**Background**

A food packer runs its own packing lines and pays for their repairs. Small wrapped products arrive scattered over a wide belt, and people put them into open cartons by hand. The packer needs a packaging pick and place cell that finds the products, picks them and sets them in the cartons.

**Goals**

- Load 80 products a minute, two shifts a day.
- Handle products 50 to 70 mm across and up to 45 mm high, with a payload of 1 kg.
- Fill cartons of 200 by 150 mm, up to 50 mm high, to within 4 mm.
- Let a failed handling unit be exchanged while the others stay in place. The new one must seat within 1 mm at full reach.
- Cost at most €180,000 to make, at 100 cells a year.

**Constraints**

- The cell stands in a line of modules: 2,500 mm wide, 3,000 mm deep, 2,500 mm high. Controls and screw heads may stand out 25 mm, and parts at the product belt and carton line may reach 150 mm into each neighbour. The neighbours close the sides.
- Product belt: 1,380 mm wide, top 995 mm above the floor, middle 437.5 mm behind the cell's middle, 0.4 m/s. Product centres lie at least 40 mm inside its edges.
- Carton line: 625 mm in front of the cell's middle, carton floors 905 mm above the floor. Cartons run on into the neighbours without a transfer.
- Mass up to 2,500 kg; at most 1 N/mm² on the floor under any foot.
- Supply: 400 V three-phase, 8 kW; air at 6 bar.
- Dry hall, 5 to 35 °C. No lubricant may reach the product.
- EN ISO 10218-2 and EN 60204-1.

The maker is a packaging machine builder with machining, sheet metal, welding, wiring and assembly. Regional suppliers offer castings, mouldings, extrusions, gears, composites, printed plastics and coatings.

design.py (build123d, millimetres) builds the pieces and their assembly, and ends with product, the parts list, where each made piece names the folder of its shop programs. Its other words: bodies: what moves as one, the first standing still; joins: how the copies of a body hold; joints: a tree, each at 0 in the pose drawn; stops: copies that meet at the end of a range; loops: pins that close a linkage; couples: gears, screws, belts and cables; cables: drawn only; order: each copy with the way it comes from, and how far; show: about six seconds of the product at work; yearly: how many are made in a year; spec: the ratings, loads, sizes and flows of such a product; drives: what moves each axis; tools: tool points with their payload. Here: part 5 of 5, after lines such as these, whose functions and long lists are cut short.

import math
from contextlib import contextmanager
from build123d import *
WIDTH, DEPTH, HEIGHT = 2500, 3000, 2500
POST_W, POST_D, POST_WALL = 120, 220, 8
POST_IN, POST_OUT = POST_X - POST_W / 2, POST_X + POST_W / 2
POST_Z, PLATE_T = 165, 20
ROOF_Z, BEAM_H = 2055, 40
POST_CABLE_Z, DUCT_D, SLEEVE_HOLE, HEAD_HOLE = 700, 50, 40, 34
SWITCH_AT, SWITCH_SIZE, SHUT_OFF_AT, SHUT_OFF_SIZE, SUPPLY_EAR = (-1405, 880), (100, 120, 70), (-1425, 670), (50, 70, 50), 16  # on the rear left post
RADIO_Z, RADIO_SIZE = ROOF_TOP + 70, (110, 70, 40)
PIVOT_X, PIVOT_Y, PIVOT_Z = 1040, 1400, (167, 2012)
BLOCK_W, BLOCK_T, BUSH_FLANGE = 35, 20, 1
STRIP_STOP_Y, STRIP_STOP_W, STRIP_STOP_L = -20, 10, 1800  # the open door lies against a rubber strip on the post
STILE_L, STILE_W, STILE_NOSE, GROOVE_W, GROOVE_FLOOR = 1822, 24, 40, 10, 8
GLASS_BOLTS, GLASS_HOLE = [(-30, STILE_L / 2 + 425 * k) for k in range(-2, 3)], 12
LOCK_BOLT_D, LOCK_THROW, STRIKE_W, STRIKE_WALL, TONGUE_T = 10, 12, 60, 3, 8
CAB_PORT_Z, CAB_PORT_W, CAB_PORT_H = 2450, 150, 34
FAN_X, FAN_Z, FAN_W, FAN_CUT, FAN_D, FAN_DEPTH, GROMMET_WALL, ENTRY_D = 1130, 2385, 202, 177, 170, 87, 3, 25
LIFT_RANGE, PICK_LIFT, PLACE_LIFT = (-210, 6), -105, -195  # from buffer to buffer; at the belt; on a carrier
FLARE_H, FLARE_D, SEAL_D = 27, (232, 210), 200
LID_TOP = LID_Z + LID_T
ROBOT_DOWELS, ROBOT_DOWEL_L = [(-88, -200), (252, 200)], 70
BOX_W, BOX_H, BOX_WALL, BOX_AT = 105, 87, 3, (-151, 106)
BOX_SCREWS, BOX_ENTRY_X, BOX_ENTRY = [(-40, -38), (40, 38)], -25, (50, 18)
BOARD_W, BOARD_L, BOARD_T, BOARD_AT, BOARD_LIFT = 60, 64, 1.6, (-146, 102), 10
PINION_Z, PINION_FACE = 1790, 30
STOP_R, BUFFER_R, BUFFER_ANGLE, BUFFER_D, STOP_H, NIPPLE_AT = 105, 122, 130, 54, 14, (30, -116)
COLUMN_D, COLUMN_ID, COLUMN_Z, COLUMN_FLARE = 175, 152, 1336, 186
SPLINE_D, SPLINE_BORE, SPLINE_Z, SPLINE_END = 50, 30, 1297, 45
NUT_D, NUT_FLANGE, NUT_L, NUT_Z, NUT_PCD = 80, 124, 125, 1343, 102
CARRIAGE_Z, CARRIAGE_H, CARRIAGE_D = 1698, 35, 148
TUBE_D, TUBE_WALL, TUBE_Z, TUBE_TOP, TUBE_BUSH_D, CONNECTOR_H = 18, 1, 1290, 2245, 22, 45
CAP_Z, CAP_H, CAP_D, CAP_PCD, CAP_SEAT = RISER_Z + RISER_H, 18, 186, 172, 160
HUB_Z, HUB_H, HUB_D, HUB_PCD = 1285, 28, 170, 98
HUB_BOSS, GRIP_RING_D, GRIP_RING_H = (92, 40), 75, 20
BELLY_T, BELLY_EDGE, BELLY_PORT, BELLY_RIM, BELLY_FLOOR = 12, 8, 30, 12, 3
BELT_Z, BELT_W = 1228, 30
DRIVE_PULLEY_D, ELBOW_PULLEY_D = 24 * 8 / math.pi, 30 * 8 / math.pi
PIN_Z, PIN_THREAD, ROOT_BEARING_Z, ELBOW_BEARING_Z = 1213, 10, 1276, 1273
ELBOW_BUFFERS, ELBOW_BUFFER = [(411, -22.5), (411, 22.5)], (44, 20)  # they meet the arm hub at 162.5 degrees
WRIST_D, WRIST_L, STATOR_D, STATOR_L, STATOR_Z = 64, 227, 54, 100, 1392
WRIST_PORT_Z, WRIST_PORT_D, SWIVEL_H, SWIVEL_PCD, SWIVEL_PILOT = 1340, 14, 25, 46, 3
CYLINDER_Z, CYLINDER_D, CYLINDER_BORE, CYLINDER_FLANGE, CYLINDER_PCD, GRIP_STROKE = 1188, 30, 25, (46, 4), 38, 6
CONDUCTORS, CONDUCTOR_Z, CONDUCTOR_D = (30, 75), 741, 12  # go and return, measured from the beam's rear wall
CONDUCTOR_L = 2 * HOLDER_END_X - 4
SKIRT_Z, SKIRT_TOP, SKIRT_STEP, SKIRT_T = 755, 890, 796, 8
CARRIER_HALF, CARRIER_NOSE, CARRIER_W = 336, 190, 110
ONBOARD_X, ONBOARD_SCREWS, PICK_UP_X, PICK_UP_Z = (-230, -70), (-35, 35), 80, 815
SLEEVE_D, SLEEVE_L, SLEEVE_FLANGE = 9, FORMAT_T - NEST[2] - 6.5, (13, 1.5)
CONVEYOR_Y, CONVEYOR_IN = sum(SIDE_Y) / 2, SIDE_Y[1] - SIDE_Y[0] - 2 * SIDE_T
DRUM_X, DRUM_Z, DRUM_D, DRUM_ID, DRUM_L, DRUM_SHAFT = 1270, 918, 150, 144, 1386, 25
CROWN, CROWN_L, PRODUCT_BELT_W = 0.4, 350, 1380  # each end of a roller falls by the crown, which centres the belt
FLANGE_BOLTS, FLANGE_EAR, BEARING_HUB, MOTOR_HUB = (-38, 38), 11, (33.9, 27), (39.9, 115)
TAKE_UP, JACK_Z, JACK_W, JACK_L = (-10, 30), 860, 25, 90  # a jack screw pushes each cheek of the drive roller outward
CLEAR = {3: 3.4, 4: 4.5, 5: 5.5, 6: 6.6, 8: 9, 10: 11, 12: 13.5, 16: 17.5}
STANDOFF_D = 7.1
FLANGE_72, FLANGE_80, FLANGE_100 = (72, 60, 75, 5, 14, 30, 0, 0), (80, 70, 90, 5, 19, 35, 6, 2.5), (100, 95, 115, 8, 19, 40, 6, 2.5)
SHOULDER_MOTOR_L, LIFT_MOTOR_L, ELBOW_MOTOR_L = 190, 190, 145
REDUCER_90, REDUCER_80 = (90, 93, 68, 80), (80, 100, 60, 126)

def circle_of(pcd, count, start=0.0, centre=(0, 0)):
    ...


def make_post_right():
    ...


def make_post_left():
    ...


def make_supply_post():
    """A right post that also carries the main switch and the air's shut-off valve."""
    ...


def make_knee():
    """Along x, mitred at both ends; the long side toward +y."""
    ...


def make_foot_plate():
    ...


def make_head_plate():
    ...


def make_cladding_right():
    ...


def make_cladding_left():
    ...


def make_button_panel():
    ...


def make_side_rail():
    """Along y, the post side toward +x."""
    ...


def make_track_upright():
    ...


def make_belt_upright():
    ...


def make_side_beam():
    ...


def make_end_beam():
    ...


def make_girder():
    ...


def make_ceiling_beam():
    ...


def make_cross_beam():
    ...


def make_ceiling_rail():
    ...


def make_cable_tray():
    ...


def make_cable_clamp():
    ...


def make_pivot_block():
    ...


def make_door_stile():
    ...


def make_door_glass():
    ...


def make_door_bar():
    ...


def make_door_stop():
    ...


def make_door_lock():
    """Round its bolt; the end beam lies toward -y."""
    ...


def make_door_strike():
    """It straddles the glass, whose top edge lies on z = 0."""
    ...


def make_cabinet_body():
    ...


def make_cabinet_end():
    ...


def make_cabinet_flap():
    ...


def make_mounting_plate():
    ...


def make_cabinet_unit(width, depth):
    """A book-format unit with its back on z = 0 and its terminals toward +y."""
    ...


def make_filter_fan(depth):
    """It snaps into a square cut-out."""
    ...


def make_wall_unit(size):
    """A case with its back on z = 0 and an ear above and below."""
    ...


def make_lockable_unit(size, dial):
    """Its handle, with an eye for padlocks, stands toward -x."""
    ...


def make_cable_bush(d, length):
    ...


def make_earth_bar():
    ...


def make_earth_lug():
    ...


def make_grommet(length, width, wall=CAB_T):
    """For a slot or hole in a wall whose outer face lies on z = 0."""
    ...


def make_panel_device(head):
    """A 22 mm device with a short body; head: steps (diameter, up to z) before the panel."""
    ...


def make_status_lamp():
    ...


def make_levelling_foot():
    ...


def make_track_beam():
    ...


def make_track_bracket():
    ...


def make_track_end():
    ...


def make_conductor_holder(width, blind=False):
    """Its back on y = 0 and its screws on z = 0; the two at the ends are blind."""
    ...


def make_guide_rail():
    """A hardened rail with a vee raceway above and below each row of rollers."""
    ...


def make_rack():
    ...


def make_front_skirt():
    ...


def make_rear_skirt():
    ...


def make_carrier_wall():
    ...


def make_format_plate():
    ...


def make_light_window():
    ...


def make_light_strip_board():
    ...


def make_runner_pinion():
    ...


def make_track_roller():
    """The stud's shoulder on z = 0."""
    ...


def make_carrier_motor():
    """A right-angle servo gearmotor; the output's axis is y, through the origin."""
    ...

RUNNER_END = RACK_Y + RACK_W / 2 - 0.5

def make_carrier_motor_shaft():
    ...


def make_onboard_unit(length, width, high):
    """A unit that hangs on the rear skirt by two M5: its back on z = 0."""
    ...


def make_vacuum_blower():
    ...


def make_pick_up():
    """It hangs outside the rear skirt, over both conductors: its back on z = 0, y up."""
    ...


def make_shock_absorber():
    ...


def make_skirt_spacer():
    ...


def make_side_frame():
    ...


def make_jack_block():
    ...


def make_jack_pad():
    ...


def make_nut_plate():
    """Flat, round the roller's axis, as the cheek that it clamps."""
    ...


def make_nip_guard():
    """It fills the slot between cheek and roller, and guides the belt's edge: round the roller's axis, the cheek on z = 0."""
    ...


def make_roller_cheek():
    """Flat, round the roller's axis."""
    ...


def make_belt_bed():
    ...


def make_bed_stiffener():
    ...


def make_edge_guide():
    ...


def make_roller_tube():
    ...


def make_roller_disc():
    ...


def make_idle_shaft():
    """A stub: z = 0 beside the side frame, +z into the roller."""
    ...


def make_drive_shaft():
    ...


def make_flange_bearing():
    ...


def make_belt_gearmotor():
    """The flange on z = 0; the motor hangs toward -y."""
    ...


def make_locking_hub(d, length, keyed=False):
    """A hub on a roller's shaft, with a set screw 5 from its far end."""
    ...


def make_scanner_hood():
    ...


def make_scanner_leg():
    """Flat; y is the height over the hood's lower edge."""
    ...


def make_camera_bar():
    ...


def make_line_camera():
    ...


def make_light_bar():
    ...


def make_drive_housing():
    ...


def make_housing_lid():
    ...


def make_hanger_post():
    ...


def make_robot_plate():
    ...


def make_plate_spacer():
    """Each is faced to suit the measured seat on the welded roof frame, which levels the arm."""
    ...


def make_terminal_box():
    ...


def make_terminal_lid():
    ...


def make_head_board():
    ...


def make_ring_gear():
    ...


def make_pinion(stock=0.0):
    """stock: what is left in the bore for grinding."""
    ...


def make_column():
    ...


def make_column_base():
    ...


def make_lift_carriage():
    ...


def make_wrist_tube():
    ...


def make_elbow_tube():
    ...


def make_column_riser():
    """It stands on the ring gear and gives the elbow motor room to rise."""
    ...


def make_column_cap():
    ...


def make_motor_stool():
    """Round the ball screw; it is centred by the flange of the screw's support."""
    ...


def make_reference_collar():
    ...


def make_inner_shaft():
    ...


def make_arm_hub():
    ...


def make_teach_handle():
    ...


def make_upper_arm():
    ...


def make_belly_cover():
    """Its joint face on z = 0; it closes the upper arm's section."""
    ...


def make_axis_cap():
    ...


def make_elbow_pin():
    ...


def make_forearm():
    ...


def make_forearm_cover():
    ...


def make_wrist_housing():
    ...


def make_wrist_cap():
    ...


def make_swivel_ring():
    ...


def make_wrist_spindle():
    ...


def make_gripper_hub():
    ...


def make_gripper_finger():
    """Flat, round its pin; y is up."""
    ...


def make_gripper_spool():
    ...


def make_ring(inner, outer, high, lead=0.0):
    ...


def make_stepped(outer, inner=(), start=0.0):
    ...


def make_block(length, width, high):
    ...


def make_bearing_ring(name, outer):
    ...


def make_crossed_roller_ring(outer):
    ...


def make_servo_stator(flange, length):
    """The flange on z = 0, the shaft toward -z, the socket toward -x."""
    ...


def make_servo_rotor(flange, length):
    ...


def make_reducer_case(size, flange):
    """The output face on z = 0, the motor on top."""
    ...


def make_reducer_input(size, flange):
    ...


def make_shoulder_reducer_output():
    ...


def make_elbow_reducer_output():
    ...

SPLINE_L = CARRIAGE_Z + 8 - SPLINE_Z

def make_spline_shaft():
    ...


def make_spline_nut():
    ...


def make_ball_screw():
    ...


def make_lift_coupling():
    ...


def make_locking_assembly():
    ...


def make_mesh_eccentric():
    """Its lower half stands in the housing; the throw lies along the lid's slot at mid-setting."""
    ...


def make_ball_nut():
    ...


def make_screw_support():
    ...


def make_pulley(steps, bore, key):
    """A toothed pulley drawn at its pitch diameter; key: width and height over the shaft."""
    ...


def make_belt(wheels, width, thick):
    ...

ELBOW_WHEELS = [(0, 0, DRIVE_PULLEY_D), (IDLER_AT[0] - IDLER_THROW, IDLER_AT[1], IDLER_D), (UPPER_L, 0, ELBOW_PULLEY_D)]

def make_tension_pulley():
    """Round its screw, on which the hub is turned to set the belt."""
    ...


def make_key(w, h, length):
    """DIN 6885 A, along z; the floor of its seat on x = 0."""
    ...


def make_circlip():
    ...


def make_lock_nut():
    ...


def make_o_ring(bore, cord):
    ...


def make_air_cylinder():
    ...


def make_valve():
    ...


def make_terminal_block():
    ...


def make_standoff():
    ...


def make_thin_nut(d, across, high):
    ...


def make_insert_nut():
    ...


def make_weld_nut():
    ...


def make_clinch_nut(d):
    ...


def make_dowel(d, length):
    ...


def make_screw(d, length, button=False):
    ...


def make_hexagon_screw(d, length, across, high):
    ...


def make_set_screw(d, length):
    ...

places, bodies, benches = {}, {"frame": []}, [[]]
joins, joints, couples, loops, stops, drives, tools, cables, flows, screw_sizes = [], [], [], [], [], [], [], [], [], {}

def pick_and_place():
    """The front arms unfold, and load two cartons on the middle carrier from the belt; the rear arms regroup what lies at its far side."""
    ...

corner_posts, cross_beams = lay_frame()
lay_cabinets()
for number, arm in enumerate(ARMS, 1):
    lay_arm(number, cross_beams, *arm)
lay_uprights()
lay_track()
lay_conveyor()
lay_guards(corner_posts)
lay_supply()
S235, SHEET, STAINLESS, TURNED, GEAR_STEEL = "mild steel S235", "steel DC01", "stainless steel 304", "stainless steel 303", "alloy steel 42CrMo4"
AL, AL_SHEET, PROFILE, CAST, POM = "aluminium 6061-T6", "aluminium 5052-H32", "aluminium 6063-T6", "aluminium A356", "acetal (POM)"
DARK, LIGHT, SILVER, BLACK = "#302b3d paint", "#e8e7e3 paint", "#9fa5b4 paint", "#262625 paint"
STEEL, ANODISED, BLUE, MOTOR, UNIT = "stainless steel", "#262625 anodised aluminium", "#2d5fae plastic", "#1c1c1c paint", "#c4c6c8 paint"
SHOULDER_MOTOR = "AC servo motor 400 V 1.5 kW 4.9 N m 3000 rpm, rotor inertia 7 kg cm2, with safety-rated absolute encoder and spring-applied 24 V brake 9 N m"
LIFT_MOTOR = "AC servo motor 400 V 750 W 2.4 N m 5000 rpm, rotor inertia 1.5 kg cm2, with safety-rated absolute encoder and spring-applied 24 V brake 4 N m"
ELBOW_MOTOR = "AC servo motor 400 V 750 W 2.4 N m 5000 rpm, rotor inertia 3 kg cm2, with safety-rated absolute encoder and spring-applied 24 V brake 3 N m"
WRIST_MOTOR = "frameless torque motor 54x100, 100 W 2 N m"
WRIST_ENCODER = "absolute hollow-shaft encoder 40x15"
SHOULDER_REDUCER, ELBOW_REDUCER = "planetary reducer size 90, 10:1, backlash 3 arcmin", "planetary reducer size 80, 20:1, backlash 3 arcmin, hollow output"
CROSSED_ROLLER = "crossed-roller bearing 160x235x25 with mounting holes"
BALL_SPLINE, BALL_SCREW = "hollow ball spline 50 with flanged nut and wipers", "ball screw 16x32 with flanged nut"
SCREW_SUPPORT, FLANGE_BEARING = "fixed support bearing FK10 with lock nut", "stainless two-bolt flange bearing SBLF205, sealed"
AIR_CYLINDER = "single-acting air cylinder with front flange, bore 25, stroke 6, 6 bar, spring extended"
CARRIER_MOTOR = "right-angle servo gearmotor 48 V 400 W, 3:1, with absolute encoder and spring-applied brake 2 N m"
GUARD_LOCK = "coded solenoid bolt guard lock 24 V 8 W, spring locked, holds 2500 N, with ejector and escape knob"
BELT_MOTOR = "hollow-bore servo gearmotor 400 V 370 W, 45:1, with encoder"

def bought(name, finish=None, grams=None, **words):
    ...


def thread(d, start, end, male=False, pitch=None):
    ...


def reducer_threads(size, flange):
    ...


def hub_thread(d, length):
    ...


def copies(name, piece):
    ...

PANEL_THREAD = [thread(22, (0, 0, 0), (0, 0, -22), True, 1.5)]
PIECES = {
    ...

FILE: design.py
    "Power supply": bought("power supply 400 V to 24 V 20 A with a buffer for 1 s", UNIT, 2400),
    "Motion controller": bought("motion and vision controller 24 V 60 W", UNIT, 2000),
    "Safety controller": bought("two-channel safety controller 24 V with zone monitor and contactor outputs", UNIT, 900),
    "Air distributor": bought("air distributor 6 bar with 24 V soft-start and dump valve and pressure switch", UNIT, 1100),
    "Air shut-off unit": bought("lockable air shut-off and venting valve 6 bar with filter and regulator", UNIT, 600),
    "Mains unit": bought("mains unit 400 V 32 A: fuses, mains filter and contactor", UNIT, 3000),
    "Main switch": bought("enclosed lockable main switch 400 V 32 A, three poles", UNIT, 550),
    "Radio station": bought("radio base station 24 V 5 W with safety protocol", UNIT, 300),
    "Supply module": bought("servo supply module 400 V to 560 V DC 10 kW with brake chopper", UNIT, 4200),
    "Belt drive": bought("servo amplifier 560 V 2 A for the belt, safe stop 1", UNIT, 1500),
    "Track feed unit": bought("inductive track feed unit 560 V 2 kW", UNIT, 3800),
    "Servo amplifier": bought("four-axis servo amplifier 560 V, 15 + 8 + 8 + 3 A peak, with safe stop 1, safely limited position and safe brake control", UNIT, 6500),
    "Filter fan": bought("snap-in filter fan 24 V 10 W, 110 m3/h, cut-out 177", DARK, 870, material="ABS V0"),
    "Outlet filter": bought("snap-in outlet filter, cut-out 177", DARK, 350, material="ABS V0"),
    "Earth bar": bought("protective earth bar, 8 terminals", "brass", 85),
    "Earth lug": bought("ring terminal M6 for the earth wire", "copper", 3),
    "Earth stud": bought("STUD M6x16"),
    "Earth nut": bought("ISO4032 M6"),
    "Clinch nut M4": bought("CLINCH M4"),
    "Clinch nut M5": bought("CLINCH M5"),
    "Clinch nut M6": bought("CLINCH M6"),
    "Flap standoff": bought("STANDOFF M4x25"),
    "Weld nut": bought("DIN 928 square weld nut M10", LIGHT, material=S235, threads=[thread(10, (0, 0, 0), (0, 0, 8))]),
    "Nylon-insert nut M8": bought("ISO7040 M8"),
    "Cable clamp": bought("split strain relief clamp for eleven cables", "black plastic", 70),
    "Post cable bush": bought("ribbed push-in cable bush 40x64", "black plastic", material="PA6"),
    "Tube bush": bought("flanged plain bush 18x22x17", "#55565a plastic", material="acetal (POM)"),
    "Tube connector": bought("keyed hybrid socket and plug M23 for an 18 mm tube: power, encoder and air contacts", "chrome", 70),
    "Box grommet": bought("oval cable grommet 50x18", "black rubber", material="rubber EPDM"),
    "Status lamp": bought("square signal lamp 24 V 1 W, 22 mm hole", "#10f018 plastic", 60, threads=PANEL_THREAD),
    "Stop button": bought("emergency stop button 22 mm, two channels, 24 V", "#d8231a plastic", 60, threads=PANEL_THREAD),
    "Reset button": bought("reset push button 22 mm 24 V", "#23306e plastic", 25, threads=PANEL_THREAD),
    "Push button": bought("push button 22 mm 24 V", "#b9b9a8 plastic", 25, threads=PANEL_THREAD),
    "Door glass": bought("toughened safety glass 8 mm, cut to size and drilled", "clear", material="glass"),
    "Glass sleeve": bought("glass fitting sleeve 12x6.6x10", "white plastic", material="acetal (POM)"),
    "Door lock case": bought(GUARD_LOCK, "#77756e plastic", 420),
    "Door lock bolt": bought(GUARD_LOCK, STEEL, 15),
    "Door stop": bought("door stop block 60x30x30", "#77756e plastic", material="PA6"),
    "Door strike": bought("coded strike for the guard lock, for 8 mm glass", "#dcdcd8 paint", material=STAINLESS),
    "Door stop strip": bought("self-adhesive rubber strip 10x8", "#dcdcd8 rubber", material="rubber EPDM"),
    "Pivot bush": bought("flanged plain bush 10x12x17", "#55565a plastic", 2, material="acetal (POM)"),
    "Door pivot pin": bought("ISO 8745 grooved pin 10x40, grooves on half its length", STEEL, material=TURNED),
    "Guide rail": bought("hardened double-sided roller guide rail 70x34", "blackened steel", material="hardened shaft steel"),
    "Track roller": bought("vee track roller 22 on ball bearings, M8 stud", STEEL, 45, threads=[thread(8, (0, 0, 0), (0, 0, -SKIRT_T), male=True)]),
    "Induction conductor": bought("litz line conductor 12 in a stiff sheath, 60 A", "black plastic", 600),
    "Conductor holder": bought("holder for two line conductors", "black plastic", material="PA6"),
    "Conductor feed terminal": bought("feed terminal for two line conductors, 60 A", "black plastic", 180),
    "Conductor end bridge": bought("end bridge for two line conductors, 60 A", "black plastic", 180),
    "Shock absorber": bought("hydraulic shock absorber M14x1.5, stroke 12, 30 J", "blackened steel", 70, threads=[thread(14, (0, 0, 0), (0, 0, 70), True, 1.5)]),
    "Absorber nut": bought("ISO4035 M14x1.5"),
    "Skirt spacer": bought("round spacer 10x94, M5 at both ends", "aluminium", material=AL, threads=[thread(5, (0, 0, z), (0, 0, abs(z - 12))) for z in (0, CARRIER_W - 2 * SKIRT_T)]),
    "Jack screw": bought("ISO4017 M10x90"),
    "Jack nut": bought("ISO4032 M10"),
    "Hood knob": bought("knurled knob 25, M6x8", STEEL, 25, threads=[thread(6, (0, 0, 0), (0, 0, -8), male=True)]),
    "Suction gasket": bought("self-adhesive foam ring 16x30x7", "black rubber", material="foam"),
    "Vacuum blower": bought("vacuum blower 48 V 60 W, 5 kPa", UNIT, 700, threads=[thread(5, (x, 0, 0), (x, 0, -12)) for x in ONBOARD_SCREWS]),
    "Carrier controller": bought("servo drive 48 V 30 A peak with radio link and safe stop 1", UNIT, 450, threads=[thread(5, (x, 0, 0), (x, 0, -12)) for x in ONBOARD_SCREWS]),
    "Inductive pick-up": bought("inductive pick-up 48 V 500 W with a buffer capacitor for 1.2 kW", UNIT, 1900, threads=[thread(5, (x, 0, 0), (x, 0, -12)) for x in ONBOARD_SCREWS]),
    "Carrier gearmotor case": bought(CARRIER_MOTOR, MOTOR, 2400),
    "Carrier gearmotor shaft": bought(CARRIER_MOTOR, "steel", 100, threads=[thread(5, (0, 0, RUNNER_END), (0, 0, RUNNER_END - 16))]),
    "Flange bearing housing": bought(FLANGE_BEARING, STEEL, 270),
    "Flange bearing ring": bought(FLANGE_BEARING, STEEL, 100, threads=hub_thread(*BEARING_HUB)),
    "Belt gearmotor case": bought(BELT_MOTOR, "#8d9096 paint", 8200),
    "Belt gearmotor hollow shaft": bought(BELT_MOTOR, "steel", 800, threads=hub_thread(*MOTOR_HUB)),
    "Product belt": bought("polyurethane conveyor belt 1380 wide", "white plastic", material="TPU"),
    "Line camera": bought("line scan camera with lens 24 V 8 W", MOTOR, 520, threads=[thread(5, (0, y, 0), (14, y, 0)) for y in (-15, 15)]),
    "Scanner light bar": bought("LED line light 24 V 60 W", "aluminium", 2600, threads=[thread(8, (0, s * CONVEYOR_IN / 2, 0), (0, s * (CONVEYOR_IN / 2 - 18), 0)) for s in (-1, 1)]),
    "Shoulder bearing outer ring": bought(CROSSED_ROLLER, "steel", 2300),
    "Shoulder bearing inner ring": bought(CROSSED_ROLLER, "steel", 1800),
    "Column seal": bought("radial lip seal 175x200x15", "black rubber", material="rubber NBR"),
    "Grease plug": bought("screw plug M16x1.5", "chrome", 45, threads=[thread(16, (0, 0, 0), (0, 0, -10), True, 1.5)]),
    "Breather plug": bought("breather plug M10x1", "blackened steel", 12, threads=[thread(10, (0, 0, 0), (0, 0, -8), True, 1)]),
    "Stop bolt, thread lock": bought("hardened stop bolt 22x14, M16 stud", "steel", material="hardened shaft steel", threads=[thread(16, (0, 0, 0), (0, 0, -24), male=True)]),
    "Lid dowel": bought("ISO2338 8x24"),
    "Mesh eccentric": bought("eccentric adjusting pin 8, throw 0.3, with hexagon socket", "steel", material="hardened shaft steel"),
    "Robot dowel": bought("ISO2338 10x70"),
    "Stop buffer, thread lock": bought("steel stop pin 22 in a polyurethane buffer sleeve 54x14, M16 stud", "#c9902c plastic", 100, threads=[thread(16, (0, 0, 0), (0, 0, -14), male=True)]),
    "Elbow buffer, thread lock": bought("steel stop pin 16 in a polyurethane buffer sleeve 44x20, M10 stud", "black rubber", 75, threads=[thread(10, (0, 0, 0), (0, 0, -20), male=True)]),
    "Grease nipple": bought("DIN 71412 grease nipple M6", STEEL, 3, threads=[thread(6, (0, 0, 0), (0, 0, -5.5), male=True)]),
    "Shoulder motor stator": bought(SHOULDER_MOTOR, MOTOR, 4400),
    "Shoulder motor rotor": bought(SHOULDER_MOTOR, "steel", 1500),
    "Lift motor stator": bought(LIFT_MOTOR, MOTOR, 2700),
    "Lift motor rotor": bought(LIFT_MOTOR, "steel", 750),
    "Elbow motor stator": bought(ELBOW_MOTOR, MOTOR, 2200),
    "Elbow motor rotor": bought(ELBOW_MOTOR, "steel", 750),
    "Shoulder reducer case": bought(SHOULDER_REDUCER, SILVER, 2100, threads=reducer_threads(REDUCER_90, FLANGE_100)),
    "Shoulder reducer input": bought(SHOULDER_REDUCER, "steel", 350),
    "Shoulder reducer output": bought(SHOULDER_REDUCER, "steel", 850, threads=[thread(8, (0, 0, PINION_Z + 1 - LID_TOP), (0, 0, PINION_Z + 21 - LID_TOP))]),
    "Elbow reducer case": bought(ELBOW_REDUCER, SILVER, 1700, threads=reducer_threads(REDUCER_80, FLANGE_80)),
    "Elbow reducer input": bought(ELBOW_REDUCER, "steel", 350),
    "Elbow reducer output": bought(ELBOW_REDUCER, "steel", 550),
    "Spline shaft": bought(BALL_SPLINE, "steel", 3800, threads=[thread(6, (x, y, SPLINE_L), (x, y, SPLINE_L - 16)) for x, y in circle_of(40, 4)]),
    "Spline nut": bought(BALL_SPLINE, "steel", 2700),
    "Ball screw": bought(BALL_SCREW, "steel", 950),
    "Ball nut": bought(BALL_SCREW, "steel", 220),
    "Screw support housing": bought(SCREW_SUPPORT, "blackened steel", 180),
    "Screw support sleeve": bought(SCREW_SUPPORT, "steel", 40),
    "Lower lift buffer": bought("polyurethane buffer ring 50x74x20", "#c9902c plastic", material="TPU"),
    "Upper lift buffer": bought("polyurethane buffer ring 50x86x12", "#c9902c plastic", material="TPU"),
    "Lift coupling": bought("bellows coupling 40x40 with clamp hubs 10 and 14, 15 N m", "aluminium", 110),
    "Drive pulley": bought("steel toothed pulley 24-8M-30, bore 25 keyed", "steel", 690),
    "Elbow pulley": bought("steel toothed pulley 30-8M-30, bore 35 keyed", "steel", 1070),
    "Elbow belt": bought("toothed belt 1080-8M-30, carbon cord", "black rubber", material="rubber CR"),
    "Tension pulley": bought("toothed tension pulley 22-8M-30 on a sealed bearing, hub 5 eccentric", "aluminium", 230),
    "End washer": bought("shaft end washer 8.4x32x3", "steel", material="steel C45"),
    "Locking assembly": bought("keyless locking assembly 45x75, 1500 N m", "steel", 420),
    "Circlip 72": bought("DIN 472 circlip 72x2.5", "blackened steel", material="spring steel", flexible=True),
    "Elbow lock nut": bought("self-locking shaft nut KMK6 M30x1.5", "steel", 55, threads=[thread(30, (0, 0, 0), (0, 0, 9), pitch=1.5)]),
    "Key 6x6x36": bought("DIN 6885 A parallel key 6x6x36", "steel", material="steel C45"),
    "Key 8x7x32": bought("DIN 6885 A parallel key 8x7x32", "steel", material="steel C45"),
    "Key 8x7x50": bought("DIN 6885 A parallel key 8x7x50", "steel", material="steel C45"),
    "Key 10x8x32": bought("DIN 6885 A parallel key 10x8x32", "steel", material="steel C45"),
    "Bearing 608 outer ring": bought("BEARING 608"),
    "Bearing 608 inner ring": bought("BEARING 608"),
    "Bearing 6001 outer ring": bought("BEARING 6001"),
    "Bearing 6001 inner ring": bought("BEARING 6001"),
    "Bearing 6002 outer ring": bought("BEARING 6002"),
    "Bearing 6002 inner ring": bought("BEARING 6002"),
    "Bearing 6005 outer ring": bought("BEARING 6005"),
    "Bearing 6005 inner ring": bought("BEARING 6005"),
    "Bearing 3207 outer ring": bought("double-row angular contact ball bearing 3207-2RS 35x72x27", "steel", 290),
    "Bearing 3207 inner ring": bought("double-row angular contact ball bearing 3207-2RS 35x72x27", "steel", 150),
    "Wrist motor stator": bought(WRIST_MOTOR, "copper", 780),
    "Wrist motor rotor": bought(WRIST_MOTOR, "steel", 330),
    "Wrist encoder head": bought(WRIST_ENCODER, "black plastic", 25),
    "Wrist encoder disc": bought(WRIST_ENCODER, "steel", 25),
    "Wrist socket": bought("keyed flush socket M12, 12 poles", "chrome", 3, threads=[thread(12, (0, 0, 0), (0, 0, -7), pitch=1)]),
    "Wrist plug": bought("keyed plug M12, 12 poles", "black plastic", 12, threads=[thread(12, (0, 0, 0), (0, 0, -6.5), True, 1)]),
    "Lower swivel O-ring": bought("ORING 17.5x1.5"),
    "Upper swivel O-ring": bought("ORING 15.5x1.5"),
    "Tool O-ring": bought("ORING 9x1.5"),
    "Grip pad": bought("push-in silicone pad 8x2 for 6 mm walls", "#2d5fae rubber", material="silicone"),
    "Air fitting": bought("push-in fitting M5 for 4 mm hose", "chrome", 4, threads=[thread(5, (0, 0, 0), (0, 0, -5), male=True)]),
    "Gripper cylinder": bought(AIR_CYLINDER, "aluminium", 65),
    "Gripper piston": bought(AIR_CYLINDER, STEEL, 24, threads=[thread(4, (0, 0, 0), (0, 0, 11))]),
    "Threaded insert": bought("INSERT M3x5"),
    "Finger pin": bought("stainless pin 3x20, knurled at one end for plastics", STEEL, material=TURNED),
    "Gripper valve": bought("solenoid valve 3/2 way, 24 V 2 W, with non-return valve in its inlet", "chrome", 110),
    "Board standoff": bought("hexagon standoff M3x10, male and female", "brass", 2, threads=[thread(3, (0, 0, 0), (0, 0, -6), male=True), thread(3, (0, 0, BOARD_LIFT), (0, 0, 3))]),
    "Blanking plug": bought("blanking plug 30", "black rubber", material="rubber EPDM"),
    "Drain plug": bought("drain plug 30 with nipple", "black rubber", material="rubber EPDM"),
    "Slot grommet": bought("oval cable grommet 150x34", "black rubber", material="rubber EPDM"),
    "Round grommet": bought("cable grommet 25", "black rubber", material="rubber EPDM"),
    "Post grommet": bought("cable grommet 25 for 8 mm walls", "black rubber", material="rubber EPDM"),
    "Small end washer": bought("shaft end washer 5.3x20x2", "steel", material="steel C45"),
    "Compression sleeve": bought("flanged compression limiter sleeve for M6, 8.5 long", STEEL, material=STAINLESS),
    "Set screw M4x5, thread lock": bought("ISO4026 M4x5"),
    "Set screw M5x8, thread lock": bought("ISO4026 M5x8"),
    "Set screw M5x10, thread lock": bought("ISO4026 M5x10"),
    "Set screw M6x8, thread lock": bought("ISO4026 M6x8"),
}

if __name__ == "__main__":
    assembly = Compound(children=[
        *copies("Foot plate", make_foot_plate()),  # Foot plate
        *copies("Post left", make_post_left()),  # Post left
        *copies("Post right", make_post_right()),  # Post right
        *copies("Supply post", make_supply_post()),  # Supply post
        *copies("Knee", make_knee()),  # Knee
        *copies("Head plate", make_head_plate()),  # Head plate
        *copies("Side beam", make_side_beam()),  # Side beam
        *copies("End beam", make_end_beam()),  # End beam
        *copies("Girder", make_girder()),  # Girder
        *copies("Ceiling beam", make_ceiling_beam()),  # Ceiling beam
        *copies("Cross beam", make_cross_beam()),  # Cross beam
        *copies("Side rail", make_side_rail()),  # Side rail
        *copies("Track upright", make_track_upright()),  # Track upright
        *copies("Belt upright", make_belt_upright()),  # Belt upright
        *copies("Ceiling rail", make_ceiling_rail()),  # Ceiling rail
        *copies("Cable tray", make_cable_tray()),  # Cable tray
        *copies("Cladding left", make_cladding_left()),  # Cladding left
        *copies("Cladding right", make_cladding_right()),  # Cladding right
        *copies("Button panel", make_button_panel()),  # Button panel
        *copies("Cabinet body", make_cabinet_body()),  # Cabinet body
        *copies("Cabinet end", make_cabinet_end()),  # Cabinet end
        *copies("Cabinet flap", make_cabinet_flap()),  # Cabinet flap
        *copies("Mounting plate", make_mounting_plate()),  # Mounting plate
        *copies("Pivot block", make_pivot_block()),  # Pivot block
        *copies("Door stile", make_door_stile()),  # Door stile
        *copies("Door bar", make_door_bar()),  # Door bar
        *copies("Track beam", make_track_beam()),  # Track beam
        *copies("Track bracket", make_track_bracket()),  # Track bracket
        *copies("Track end", make_track_end()),  # Track end
        *copies("Rack", make_rack()),  # Rack
        *copies("Front skirt", make_front_skirt()),  # Front skirt
        *copies("Rear skirt", make_rear_skirt()),  # Rear skirt
        *copies("Carrier wall", make_carrier_wall()),  # Carrier wall
        *copies("Format plate", make_format_plate()),  # Format plate
        *copies("Light window", make_light_window()),  # Light window
        *copies("Light strip board", make_light_strip_board()),  # Light strip board
        *copies("Carrier pinion", make_runner_pinion()),  # Carrier pinion
        *copies("Side frame", make_side_frame()),  # Side frame
        *copies("Roller cheek", make_roller_cheek()),  # Roller cheek
        *copies("Belt bed", make_belt_bed()),  # Belt bed
        *copies("Bed stiffener", make_bed_stiffener()),  # Bed stiffener
        *copies("Roller tube", make_roller_tube()),  # Roller tube
        *copies("Roller disc", make_roller_disc()),  # Roller disc
        *copies("Idle shaft", make_idle_shaft()),  # Idle shaft
        *copies("Drive shaft", make_drive_shaft()),  # Drive shaft
        *copies("Jack block", make_jack_block()),  # Jack block
        *copies("Jack pad", make_jack_pad()),  # Jack pad
        *copies("Nut plate", make_nut_plate()),  # Nut plate
        *copies("Nip guard", make_nip_guard()),  # Nip guard
        *copies("Scanner hood", make_scanner_hood()),  # Scanner hood
        *copies("Scanner leg", make_scanner_leg()),  # Scanner leg
        *copies("Edge guide", make_edge_guide()),  # Edge guide
        *copies("Camera bar", make_camera_bar()),  # Camera bar
        *copies("Drive housing", make_drive_housing()),  # Drive housing
        *copies("Housing lid", make_housing_lid()),  # Housing lid
        *copies("Hanger post", make_hanger_post()),  # Hanger post
        *copies("Outer hanger post", make_hanger_post()),  # Outer hanger post
        *copies("Robot plate", make_robot_plate()),  # Robot plate
        *copies("Plate spacer", make_plate_spacer()),  # Plate spacer
        *copies("Terminal box", make_terminal_box()),  # Terminal box
        *copies("Terminal lid", make_terminal_lid()),  # Terminal lid
        *copies("Head board", make_head_board()),  # Head board
        *copies("Ring gear", make_ring_gear()),  # Ring gear
        *copies("Pinion", make_pinion()),  # Pinion
        *copies("Column", make_column()),  # Column
        *copies("Column base", make_column_base()),  # Column base
        *copies("Lift carriage", make_lift_carriage()),  # Lift carriage
        *copies("Wrist tube", make_wrist_tube()),  # Wrist tube
        *copies("Elbow tube", make_elbow_tube()),  # Elbow tube
        *copies("Column riser", make_column_riser()),  # Column riser
        *copies("Column cap", make_column_cap()),  # Column cap
        *copies("Motor stool", make_motor_stool()),  # Motor stool
        *copies("Reference collar", make_reference_collar()),  # Reference collar
        *copies("Inner shaft", make_inner_shaft()),  # Inner shaft
        *copies("Arm hub", make_arm_hub()),  # Arm hub
        *copies("Teach handle", make_teach_handle()),  # Teach handle
        *copies("Upper arm", make_upper_arm()),  # Upper arm
        *copies("Belly cover", make_belly_cover()),  # Belly cover
        *copies("Axis cap", make_axis_cap()),  # Axis cap
        *copies("Elbow pin", make_elbow_pin()),  # Elbow pin
        *copies("Forearm", make_forearm()),  # Forearm
        *copies("Forearm cover", make_forearm_cover()),  # Forearm cover
        *copies("Wrist housing", make_wrist_housing()),  # Wrist housing
        *copies("Wrist cap", make_wrist_cap()),  # Wrist cap
        *copies("Swivel ring", make_swivel_ring()),  # Swivel ring
        *copies("Wrist spindle", make_wrist_spindle()),  # Wrist spindle
        *copies("Gripper hub", make_gripper_hub()),  # Gripper hub
        *copies("Gripper finger", make_gripper_finger()),  # Gripper finger
        *copies("Gripper spool", make_gripper_spool()),  # Gripper spool
        *copies("Levelling foot", make_levelling_foot()),  # Levelling foot
        *copies("Foot lock nut", make_thin_nut(24, 36, 12)),  # Foot lock nut
        *copies("Ring nut", make_thin_nut(22, 27, 5)),  # Ring nut
        *copies("Terminal block", make_terminal_block()),  # Terminal block
        *copies("Power supply", make_cabinet_unit(100, 150)),  # Power supply
        *copies("Motion controller", make_cabinet_unit(100, 150)),  # Motion controller
        *copies("Safety controller", make_cabinet_unit(100, 150)),  # Safety controller
        *copies("Air distributor", make_cabinet_unit(100, 150)),  # Air distributor
        *copies("Air shut-off unit", make_lockable_unit(SHUT_OFF_SIZE, 36)),  # Air shut-off unit
        *copies("Mains unit", make_cabinet_unit(100, 150)),  # Mains unit
        *copies("Main switch", make_lockable_unit(SWITCH_SIZE, 56)),  # Main switch
        *copies("Radio station", make_wall_unit(RADIO_SIZE)),  # Radio station
        *copies("Supply module", make_cabinet_unit(100, 150)),  # Supply module
        *copies("Belt drive", make_cabinet_unit(100, 150)),  # Belt drive
        *copies("Track feed unit", make_cabinet_unit(100, 150)),  # Track feed unit
        *copies("Servo amplifier", make_cabinet_unit(200, 200)),  # Servo amplifier
        *copies("Filter fan", make_filter_fan(FAN_DEPTH)),  # Filter fan
        *copies("Outlet filter", make_filter_fan(34)),  # Outlet filter
        *copies("Earth bar", make_earth_bar()),  # Earth bar
        *copies("Earth lug", make_earth_lug()),  # Earth lug
        *copies("Earth stud", make_stepped([(6, 16)])),  # Earth stud
        *copies("Earth nut", make_thin_nut(6, 10, 5.2)),  # Earth nut
        *copies("Clinch nut M4", make_clinch_nut(4)),  # Clinch nut M4
        *copies("Clinch nut M5", make_clinch_nut(5)),  # Clinch nut M5
        *copies("Clinch nut M6", make_clinch_nut(6)),  # Clinch nut M6
        *copies("Flap standoff", make_ring(4, STANDOFF_D, 25)),  # Flap standoff
        *copies("Weld nut", make_weld_nut()),  # Weld nut
        *copies("Nylon-insert nut M8", make_insert_nut()),  # Nylon-insert nut M8
        *copies("Cable clamp", make_cable_clamp()),  # Cable clamp
        *copies("Post cable bush", make_cable_bush(SLEEVE_HOLE, BEAM_H + PLATE_T + 4)),  # Post cable bush
        *copies("Tube bush", make_stepped([(TUBE_BUSH_D, 0), (26, 2)], [(TUBE_D + 0.2, 2)], 3 - CAP_H)),  # Tube bush
        *copies("Tube connector", make_stepped([(24, 25), (22, CONNECTOR_H)], [(TUBE_D + 0.06, 0), (0, CONNECTOR_H)], -12)),  # Tube connector
        *copies("Box grommet", make_grommet(*BOX_ENTRY, BOX_WALL)),  # Box grommet
        *copies("Status lamp", make_status_lamp()),  # Status lamp
        *copies("Stop button", make_panel_device([(48, 2), (24, 14), (40, 26)])),  # Stop button
        *copies("Reset button", make_panel_device([(28, 3), (20, 5)])),  # Reset button
        *copies("Push button", make_panel_device([(28, 3), (20, 5)])),  # Push button
        *copies("Door glass", make_door_glass()),  # Door glass
        *copies("Glass sleeve", make_ring(CLEAR[6], GLASS_HOLE - 0.1, GROOVE_W - 0.2)),  # Glass sleeve
        *copies("Door lock case", make_door_lock()),  # Door lock case
        *copies("Door lock bolt", make_stepped([(LOCK_BOLT_D, 5), (LOCK_BOLT_D + 4, 9)], start=-LOCK_THROW)),  # Door lock bolt
        *copies("Door stop", make_door_stop()),  # Door stop
        *copies("Door strike", make_door_strike()),  # Door strike
        *copies("Door stop strip", make_block(POST_IN - PIVOT_X - STILE_W / 2, STRIP_STOP_W, STRIP_STOP_L)),  # Door stop strip
        *copies("Pivot bush", make_stepped([(12, 0), (18, BUSH_FLANGE)], [(10.06, BUSH_FLANGE)], -16)),  # Pivot bush
        *copies("Door pivot pin", make_dowel(10, 40)),  # Door pivot pin
        *copies("Guide rail", make_guide_rail()),  # Guide rail
        *copies("Track roller", make_track_roller()),  # Track roller
        *copies("Induction conductor", make_stepped([(CONDUCTOR_D, CONDUCTOR_L)])),  # Induction conductor
        *copies("Conductor holder", make_conductor_holder(12)),  # Conductor holder
        *copies("Conductor feed terminal", make_conductor_holder(30, blind=True)),  # Conductor feed terminal
        *copies("Conductor end bridge", make_conductor_holder(30, blind=True)),  # Conductor end bridge
        *copies("Shock absorber", make_shock_absorber()),  # Shock absorber
        *copies("Absorber nut", make_thin_nut(14, 21, 7)),  # Absorber nut
        *copies("Skirt spacer", make_skirt_spacer()),  # Skirt spacer
        *copies("Jack screw", make_hexagon_screw(10, JACK_L, 16, 6.4)),  # Jack screw
        *copies("Jack nut", make_thin_nut(10, 16, 8.4)),  # Jack nut
        *copies("Hood knob", make_stepped([(6, 0), (12, 8), (25, 18)], start=-8)),  # Hood knob
        *copies("Suction gasket", make_ring(16, 30, 7)),  # Suction gasket
        *copies("Vacuum blower", make_vacuum_blower()),  # Vacuum blower
        *copies("Carrier controller", make_onboard_unit(120, 40, 66)),  # Carrier controller
        *copies("Inductive pick-up", make_pick_up()),  # Inductive pick-up
        *copies("Carrier gearmotor case", make_carrier_motor()),  # Carrier gearmotor case
        *copies("Carrier gearmotor shaft", make_carrier_motor_shaft()),  # Carrier gearmotor shaft
        *copies("Flange bearing housing", make_flange_bearing()),  # Flange bearing housing
        *copies("Flange bearing ring", make_locking_hub(*BEARING_HUB)),  # Flange bearing ring
        *copies("Belt gearmotor case", make_belt_gearmotor()),  # Belt gearmotor case
        *copies("Belt gearmotor hollow shaft", make_locking_hub(*MOTOR_HUB, keyed=True)),  # Belt gearmotor hollow shaft
        *copies("Product belt", make_belt([(0, 0, DRUM_D), (2 * DRUM_X, 0, DRUM_D)], PRODUCT_BELT_W, 2)),  # Product belt
        *copies("Line camera", make_line_camera()),  # Line camera
        *copies("Scanner light bar", make_light_bar()),  # Scanner light bar
        *copies("Shoulder bearing outer ring", make_crossed_roller_ring(True)),  # Shoulder bearing outer ring
        *copies("Shoulder bearing inner ring", make_crossed_roller_ring(False)),  # Shoulder bearing inner ring
        *copies("Column seal", make_ring(COLUMN_D, SEAL_D, 15)),  # Column seal
        *copies("Grease plug", make_stepped([(16, 0), (30, 6), (22, 10)], start=-10)),  # Grease plug
        *copies("Breather plug", make_stepped([(10, 0), (16, 12)], start=-8)),  # Breather plug
        *copies("Stop bolt, thread lock", make_stepped([(16, 0), (22, STOP_H)], start=-24)),  # Stop bolt, thread lock
        *copies("Lid dowel", make_dowel(8, 24)),  # Lid dowel
        *copies("Mesh eccentric", make_mesh_eccentric()),  # Mesh eccentric
        *copies("Robot dowel", make_dowel(10, ROBOT_DOWEL_L)),  # Robot dowel
        *copies("Stop buffer, thread lock", make_stepped([(16, 0), (BUFFER_D, STOP_H)], start=-14)),  # Stop buffer, thread lock
        *copies("Elbow buffer, thread lock", make_stepped([(10, 0), ELBOW_BUFFER], start=-20)),  # Elbow buffer, thread lock
        *copies("Grease nipple", make_stepped([(6, 0), (8, 3), (4.5, 6.5), (6.5, 10.5)], start=-5.5)),  # Grease nipple
        *copies("Shoulder motor stator", make_servo_stator(FLANGE_100, SHOULDER_MOTOR_L)),  # Shoulder motor stator
        *copies("Shoulder motor rotor", make_servo_rotor(FLANGE_100, SHOULDER_MOTOR_L)),  # Shoulder motor rotor
        *copies("Lift motor stator", make_servo_stator(FLANGE_72, LIFT_MOTOR_L)),  # Lift motor stator
        *copies("Lift motor rotor", make_servo_rotor(FLANGE_72, LIFT_MOTOR_L)),  # Lift motor rotor
        *copies("Elbow motor stator", make_servo_stator(FLANGE_80, ELBOW_MOTOR_L)),  # Elbow motor stator
        *copies("Elbow motor rotor", make_servo_rotor(FLANGE_80, ELBOW_MOTOR_L)),  # Elbow motor rotor
        *copies("Shoulder reducer case", make_reducer_case(REDUCER_90, FLANGE_100)),  # Shoulder reducer case
        *copies("Shoulder reducer input", make_reducer_input(REDUCER_90, FLANGE_100)),  # Shoulder reducer input
        *copies("Shoulder reducer output", make_shoulder_reducer_output()),  # Shoulder reducer output
        *copies("Elbow reducer case", make_reducer_case(REDUCER_80, FLANGE_80)),  # Elbow reducer case
        *copies("Elbow reducer input", make_reducer_input(REDUCER_80, FLANGE_80)),  # Elbow reducer input
        *copies("Elbow reducer output", make_elbow_reducer_output()),  # Elbow reducer output
        *copies("Spline shaft", make_spline_shaft()),  # Spline shaft
        *copies("Spline nut", make_spline_nut()),  # Spline nut
        *copies("Ball screw", make_ball_screw()),  # Ball screw
        *copies("Ball nut", make_ball_nut()),  # Ball nut
        *copies("Screw support housing", make_screw_support()),  # Screw support housing
        *copies("Screw support sleeve", make_stepped([(17.9, 15)], [(10, 15)], -17)),  # Screw support sleeve
        *copies("Lower lift buffer", make_ring(SPLINE_D + 0.4, 74, CARRIAGE_Z - NUT_Z - NUT_L + LIFT_RANGE[0])),  # Lower lift buffer
        *copies("Upper lift buffer", make_ring(SPLINE_D + 0.4, 86, NUT_Z - HUB_Z - HUB_BOSS[1] - LIFT_RANGE[1])),  # Upper lift buffer
        *copies("Lift coupling", make_lift_coupling()),  # Lift coupling
        *copies("Drive pulley", make_pulley([(DRIVE_PULLEY_D, 34), (67, 36), (32, 51)], 25, (8, 3))),  # Drive pulley
        *copies("Elbow pulley", make_pulley([(84, 4), (ELBOW_PULLEY_D, 37), (46, ELBOW_BEARING_Z - PIN_Z - PIN_THREAD)], 35, (10, 3))),  # Elbow pulley
        *copies("Elbow belt", make_belt(ELBOW_WHEELS, BELT_W, 3)),  # Elbow belt
        *copies("Tension pulley", make_tension_pulley()),  # Tension pulley
        *copies("End washer", make_ring(8.4, 32, 3)),  # End washer
        *copies("Locking assembly", make_locking_assembly()),  # Locking assembly
        *copies("Circlip 72", make_circlip()),  # Circlip 72
        *copies("Elbow lock nut", make_lock_nut()),  # Elbow lock nut
        *copies("Key 6x6x36", make_key(6, 6, 36)),  # Key 6x6x36
        *copies("Key 8x7x32", make_key(8, 7, 32)),  # Key 8x7x32
        *copies("Key 8x7x50", make_key(8, 7, 50)),  # Key 8x7x50
        *copies("Key 10x8x32", make_key(10, 8, 32)),  # Key 10x8x32
        *copies("Bearing 608 outer ring", make_bearing_ring("608", True)),  # Bearing 608 outer ring
        *copies("Bearing 608 inner ring", make_bearing_ring("608", False)),  # Bearing 608 inner ring
        *copies("Bearing 6001 outer ring", make_bearing_ring("6001", True)),  # Bearing 6001 outer ring
        *copies("Bearing 6001 inner ring", make_bearing_ring("6001", False)),  # Bearing 6001 inner ring
        *copies("Bearing 6002 outer ring", make_bearing_ring("6002", True)),  # Bearing 6002 outer ring
        *copies("Bearing 6002 inner ring", make_bearing_ring("6002", False)),  # Bearing 6002 inner ring
        *copies("Bearing 6005 outer ring", make_bearing_ring("6005", True)),  # Bearing 6005 outer ring
        *copies("Bearing 6005 inner ring", make_bearing_ring("6005", False)),  # Bearing 6005 inner ring
        *copies("Bearing 3207 outer ring", make_bearing_ring("3207", True)),  # Bearing 3207 outer ring
        *copies("Bearing 3207 inner ring", make_bearing_ring("3207", False)),  # Bearing 3207 inner ring
        *copies("Wrist motor stator", make_ring(30.8, STATOR_D - 0.06, STATOR_L)),  # Wrist motor stator
        *copies("Wrist motor rotor", make_ring(13.06, 30, STATOR_L - 10)),  # Wrist motor rotor
        *copies("Wrist encoder head", make_ring(24.4, 39.94, 16)),  # Wrist encoder head
        *copies("Wrist encoder disc", make_stepped([(20, 5), (24, 20)], [(15.06, 20)])),  # Wrist encoder disc
        *copies("Wrist socket", make_stepped([(WRIST_PORT_D - 0.06, 0)], [(0, -7), (12, 0)], -8)),  # Wrist socket
        *copies("Wrist plug", make_stepped([(12, 0), (13.5, 33)], start=-6.5)),  # Wrist plug

        *copies("Lower swivel O-ring", make_o_ring(17.5, 1.5)),  # Lower swivel O-ring
        *copies("Upper swivel O-ring", make_o_ring(15.5, 1.5)),  # Upper swivel O-ring
        *copies("Tool O-ring", make_o_ring(9, 1.5)),  # Tool O-ring
        *copies("Grip pad", make_stepped([(3.9, -6.2), (3, 0), (8, 2)], start=-7.5)),  # Grip pad
        *copies("Air fitting", make_stepped([(5, 0), (9, 14)], [(2.5, 4), (4, 14)], -5)),  # Air fitting
        *copies("Gripper cylinder", make_air_cylinder()),  # Gripper cylinder
        *copies("Gripper piston", make_stepped([(8, 24), (CYLINDER_BORE - 0.1, 34)], [(4, 11), (0, 34)])),  # Gripper piston
        *copies("Threaded insert", make_stepped([(4, 0)], [(3, 0)], -5)),  # Threaded insert
        *copies("Finger pin", make_dowel(3, 20)),  # Finger pin
        *copies("Gripper valve", make_valve()),  # Gripper valve
        *copies("Board standoff", make_standoff()),  # Board standoff
        *copies("Blanking plug", make_stepped([(34, 0), (BELLY_PORT, 3), (BELLY_PORT + 1.2, 4.5)], [(0, 0), (26, 4.5)], -1.5)),  # Blanking plug
        *copies("Drain plug", make_stepped([(8, -1.5), (34, 0), (BELLY_PORT, 3), (BELLY_PORT + 1.2, 4.5)], [(3, 0), (26, 4.5)], -25)),  # Drain plug
        *copies("Slot grommet", make_grommet(CAB_PORT_W, CAB_PORT_H)),  # Slot grommet
        *copies("Round grommet", make_grommet(ENTRY_D, ENTRY_D)),  # Round grommet
        *copies("Post grommet", make_grommet(ENTRY_D, ENTRY_D, POST_WALL)),  # Post grommet
        *copies("Small end washer", make_ring(5.3, 20, 2)),  # Small end washer
        *copies("Compression sleeve", make_stepped([(SLEEVE_D - 0.1, SLEEVE_L - SLEEVE_FLANGE[1]), (SLEEVE_FLANGE[0], SLEEVE_L)], [(CLEAR[6], SLEEVE_L)])),  # Compression sleeve
        *copies("Set screw M4x5, thread lock", make_set_screw(4, 5)),  # Set screw M4x5, thread lock
        *copies("Set screw M5x8, thread lock", make_set_screw(5, 8)),  # Set screw M5x8, thread lock
        *copies("Set screw M5x10, thread lock", make_set_screw(5, 10)),  # Set screw M5x10, thread lock
        *copies("Set screw M6x8, thread lock", make_set_screw(6, 8)),  # Set screw M6x8, thread lock
        *copies("Button screw M4x8", make_screw(4, 8, button=True)),  # Button screw M4x8
        *copies("Button screw M4x10, thread lock", make_screw(4, 10, button=True)),  # Button screw M4x10, thread lock
        *copies("Button screw M5x10, thread lock", make_screw(5, 10, button=True)),  # Button screw M5x10, thread lock
        *copies("Button screw M5x16, thread lock", make_screw(5, 16, button=True)),  # Button screw M5x16, thread lock
        *copies("Button screw M6x10, thread lock", make_screw(6, 10, button=True)),  # Button screw M6x10, thread lock
        *copies("Button screw M6x12, thread lock", make_screw(6, 12, button=True)),  # Button screw M6x12, thread lock
        *copies("Button screw M8x12, thread lock", make_screw(8, 12, button=True)),  # Button screw M8x12, thread lock
        *copies("Button screw M8x16, thread lock", make_screw(8, 16, button=True)),  # Button screw M8x16, thread lock
        *copies("Button screw M8x20, thread lock", make_screw(8, 20, button=True)),  # Button screw M8x20, thread lock
        *copies("Button screw M8x30", make_screw(8, 30, button=True)),  # Button screw M8x30
        *copies("Cap screw M3x6", make_screw(3, 6)),  # Cap screw M3x6
        *copies("Cap screw M3x8, thread lock", make_screw(3, 8)),  # Cap screw M3x8, thread lock
        *copies("Cap screw M4x12, thread lock", make_screw(4, 12)),  # Cap screw M4x12, thread lock
        *copies("Cap screw M4x16, thread lock", make_screw(4, 16)),  # Cap screw M4x16, thread lock
        *copies("Cap screw M4x20, thread lock", make_screw(4, 20)),  # Cap screw M4x20, thread lock
        *copies("Cap screw M4x35, thread lock", make_screw(4, 35)),  # Cap screw M4x35, thread lock
        *copies("Cap screw M5x10", make_screw(5, 10)),  # Cap screw M5x10
        *copies("Cap screw M5x10, thread lock", make_screw(5, 10)),  # Cap screw M5x10, thread lock
        *copies("Cap screw M5x12, thread lock", make_screw(5, 12)),  # Cap screw M5x12, thread lock
        *copies("Cap screw M5x16, thread lock", make_screw(5, 16)),  # Cap screw M5x16, thread lock
        *copies("Cap screw M5x20, thread lock", make_screw(5, 20)),  # Cap screw M5x20, thread lock
        *copies("Cap screw M5x25, thread lock", make_screw(5, 25)),  # Cap screw M5x25, thread lock
        *copies("Cap screw M5x30", make_screw(5, 30)),  # Cap screw M5x30
        *copies("Cap screw M5x30, thread lock", make_screw(5, 30)),  # Cap screw M5x30, thread lock
        *copies("Cap screw M5x35, thread lock", make_screw(5, 35)),  # Cap screw M5x35, thread lock
        *copies("Cap screw M5x45, thread lock", make_screw(5, 45)),  # Cap screw M5x45, thread lock
        *copies("Cap screw M5x50, thread lock", make_screw(5, 50)),  # Cap screw M5x50, thread lock
        *copies("Cap screw M5x90, thread lock", make_screw(5, 90)),  # Cap screw M5x90, thread lock
        *copies("Cap screw M5x100, thread lock", make_screw(5, 100)),  # Cap screw M5x100, thread lock
        *copies("Cap screw M6x10", make_screw(6, 10)),  # Cap screw M6x10
        *copies("Cap screw M6x12, thread lock", make_screw(6, 12)),  # Cap screw M6x12, thread lock
        *copies("Cap screw M6x16, thread lock", make_screw(6, 16)),  # Cap screw M6x16, thread lock
        *copies("Cap screw M6x18, thread lock", make_screw(6, 18)),  # Cap screw M6x18, thread lock
        *copies("Cap screw M6x25, thread lock", make_screw(6, 25)),  # Cap screw M6x25, thread lock
        *copies("Cap screw M6x30, thread lock", make_screw(6, 30)),  # Cap screw M6x30, thread lock
        *copies("Cap screw M6x40, thread lock", make_screw(6, 40)),  # Cap screw M6x40, thread lock
        *copies("Cap screw M6x45, thread lock", make_screw(6, 45)),  # Cap screw M6x45, thread lock
        *copies("Cap screw M6x80, thread lock", make_screw(6, 80)),  # Cap screw M6x80, thread lock
        *copies("Cap screw M8x18, thread lock", make_screw(8, 18)),  # Cap screw M8x18, thread lock
        *copies("Cap screw M8x20, thread lock", make_screw(8, 20)),  # Cap screw M8x20, thread lock
        *copies("Cap screw M8x30, thread lock", make_screw(8, 30)),  # Cap screw M8x30, thread lock
        *copies("Cap screw M8x50, thread lock", make_screw(8, 50)),  # Cap screw M8x50, thread lock
        *copies("Cap screw M10x16, thread lock", make_screw(10, 16)),  # Cap screw M10x16, thread lock
        *copies("Cap screw M10x25, thread lock", make_screw(10, 25)),  # Cap screw M10x25, thread lock
        *copies("Cap screw M12x25, thread lock", make_screw(12, 25)),  # Cap screw M12x25, thread lock
        *copies("Cap screw M12x40, thread lock", make_screw(12, 40)),  # Cap screw M12x40, thread lock
        *copies("Cap screw M12x80, thread lock", make_screw(12, 80)),  # Cap screw M12x80, thread lock
        *copies("Cap screw M16x60, thread lock", make_screw(16, 60)),  # Cap screw M16x60, thread lock
    ])

# Supply: 400 V 32 A to the lockable main switch on the rear left post, through fuses, filter and contactor to the supply module, whose 560 V DC bus (10 kW)
# feeds the four servo amplifiers, the belt drive and the track feed unit. Air, 6 bar, comes through the lockable valve under that switch.
# The power supply gives 24 V 20 A, also to the front cabinet, for controllers, fans, brakes, valves, locks, lamps, radio and scanner.
# Each cabinet has an earth bar, with a wire to its flap and one to the frame; the motors are earthed through their cables.
# Each arm's amplifier drives the shoulder (15 A peak), lift (8 A), elbow (8 A) and wrist (3 A), each through one hybrid cable with the lines of encoder and brake.
# It switches both poles of each brake (0.4 to 0.7 A) over a varistor, and watches them. A head board takes fused 24 V and switches the gripper's valve (0.1 A).
# The track feed unit drives 60 A out and back through the two conductors; on a carrier the pick-up gives 48 V 10 A, and 25 A from its buffer, to the controller,
# and this to motor, brake, blower and light strip. The carriers take their orders and their stop from the radio station, and stop when it falls silent.
# The cameras send their lines to the motion and vision controller, which triggers them from the belt's encoder.
# The stop button, the four door locks and the air distributor's pressure switch, set to 5 bar, go to the safety controller,
# whose line runs through all drives of both cabinets. A stop, a loss of air, a zone that is left or a
# mains failure brakes every axis under power, on the DC bus and the 24 V buffer; then the brakes close and the torque goes off. The brakes alone stop a stretched
# arm in 30 degrees. The doors are freed only at standstill. The cores of a cable are drawn as one, and units that stand side by side share one link cable
product = {
    "name": "Packaging pick and place cell with four SCARA robot arms",
    "yearly": 100,
    "pieces": {name: piece for name, piece in PIECES.items() if name in places} | {name: bought(size) for name, size in screw_sizes.items()},
    "bodies": bodies,
    "joins": joins,
    "joints": joints,
    "stops": stops,
    "loops": loops,
    "couples": couples,
    "drives": [drive for axis in joints for drive in drives if drive["joint"] == axis["name"]],
    "tools": tools,
    "cables": cables,
    "order": benches[0],
    "show": pick_and_place(),
    "spec": {"size": [None, DEPTH, HEIGHT], "grams": 2000000, "volts": 400, "watts": 8000, "flows": flows},
}
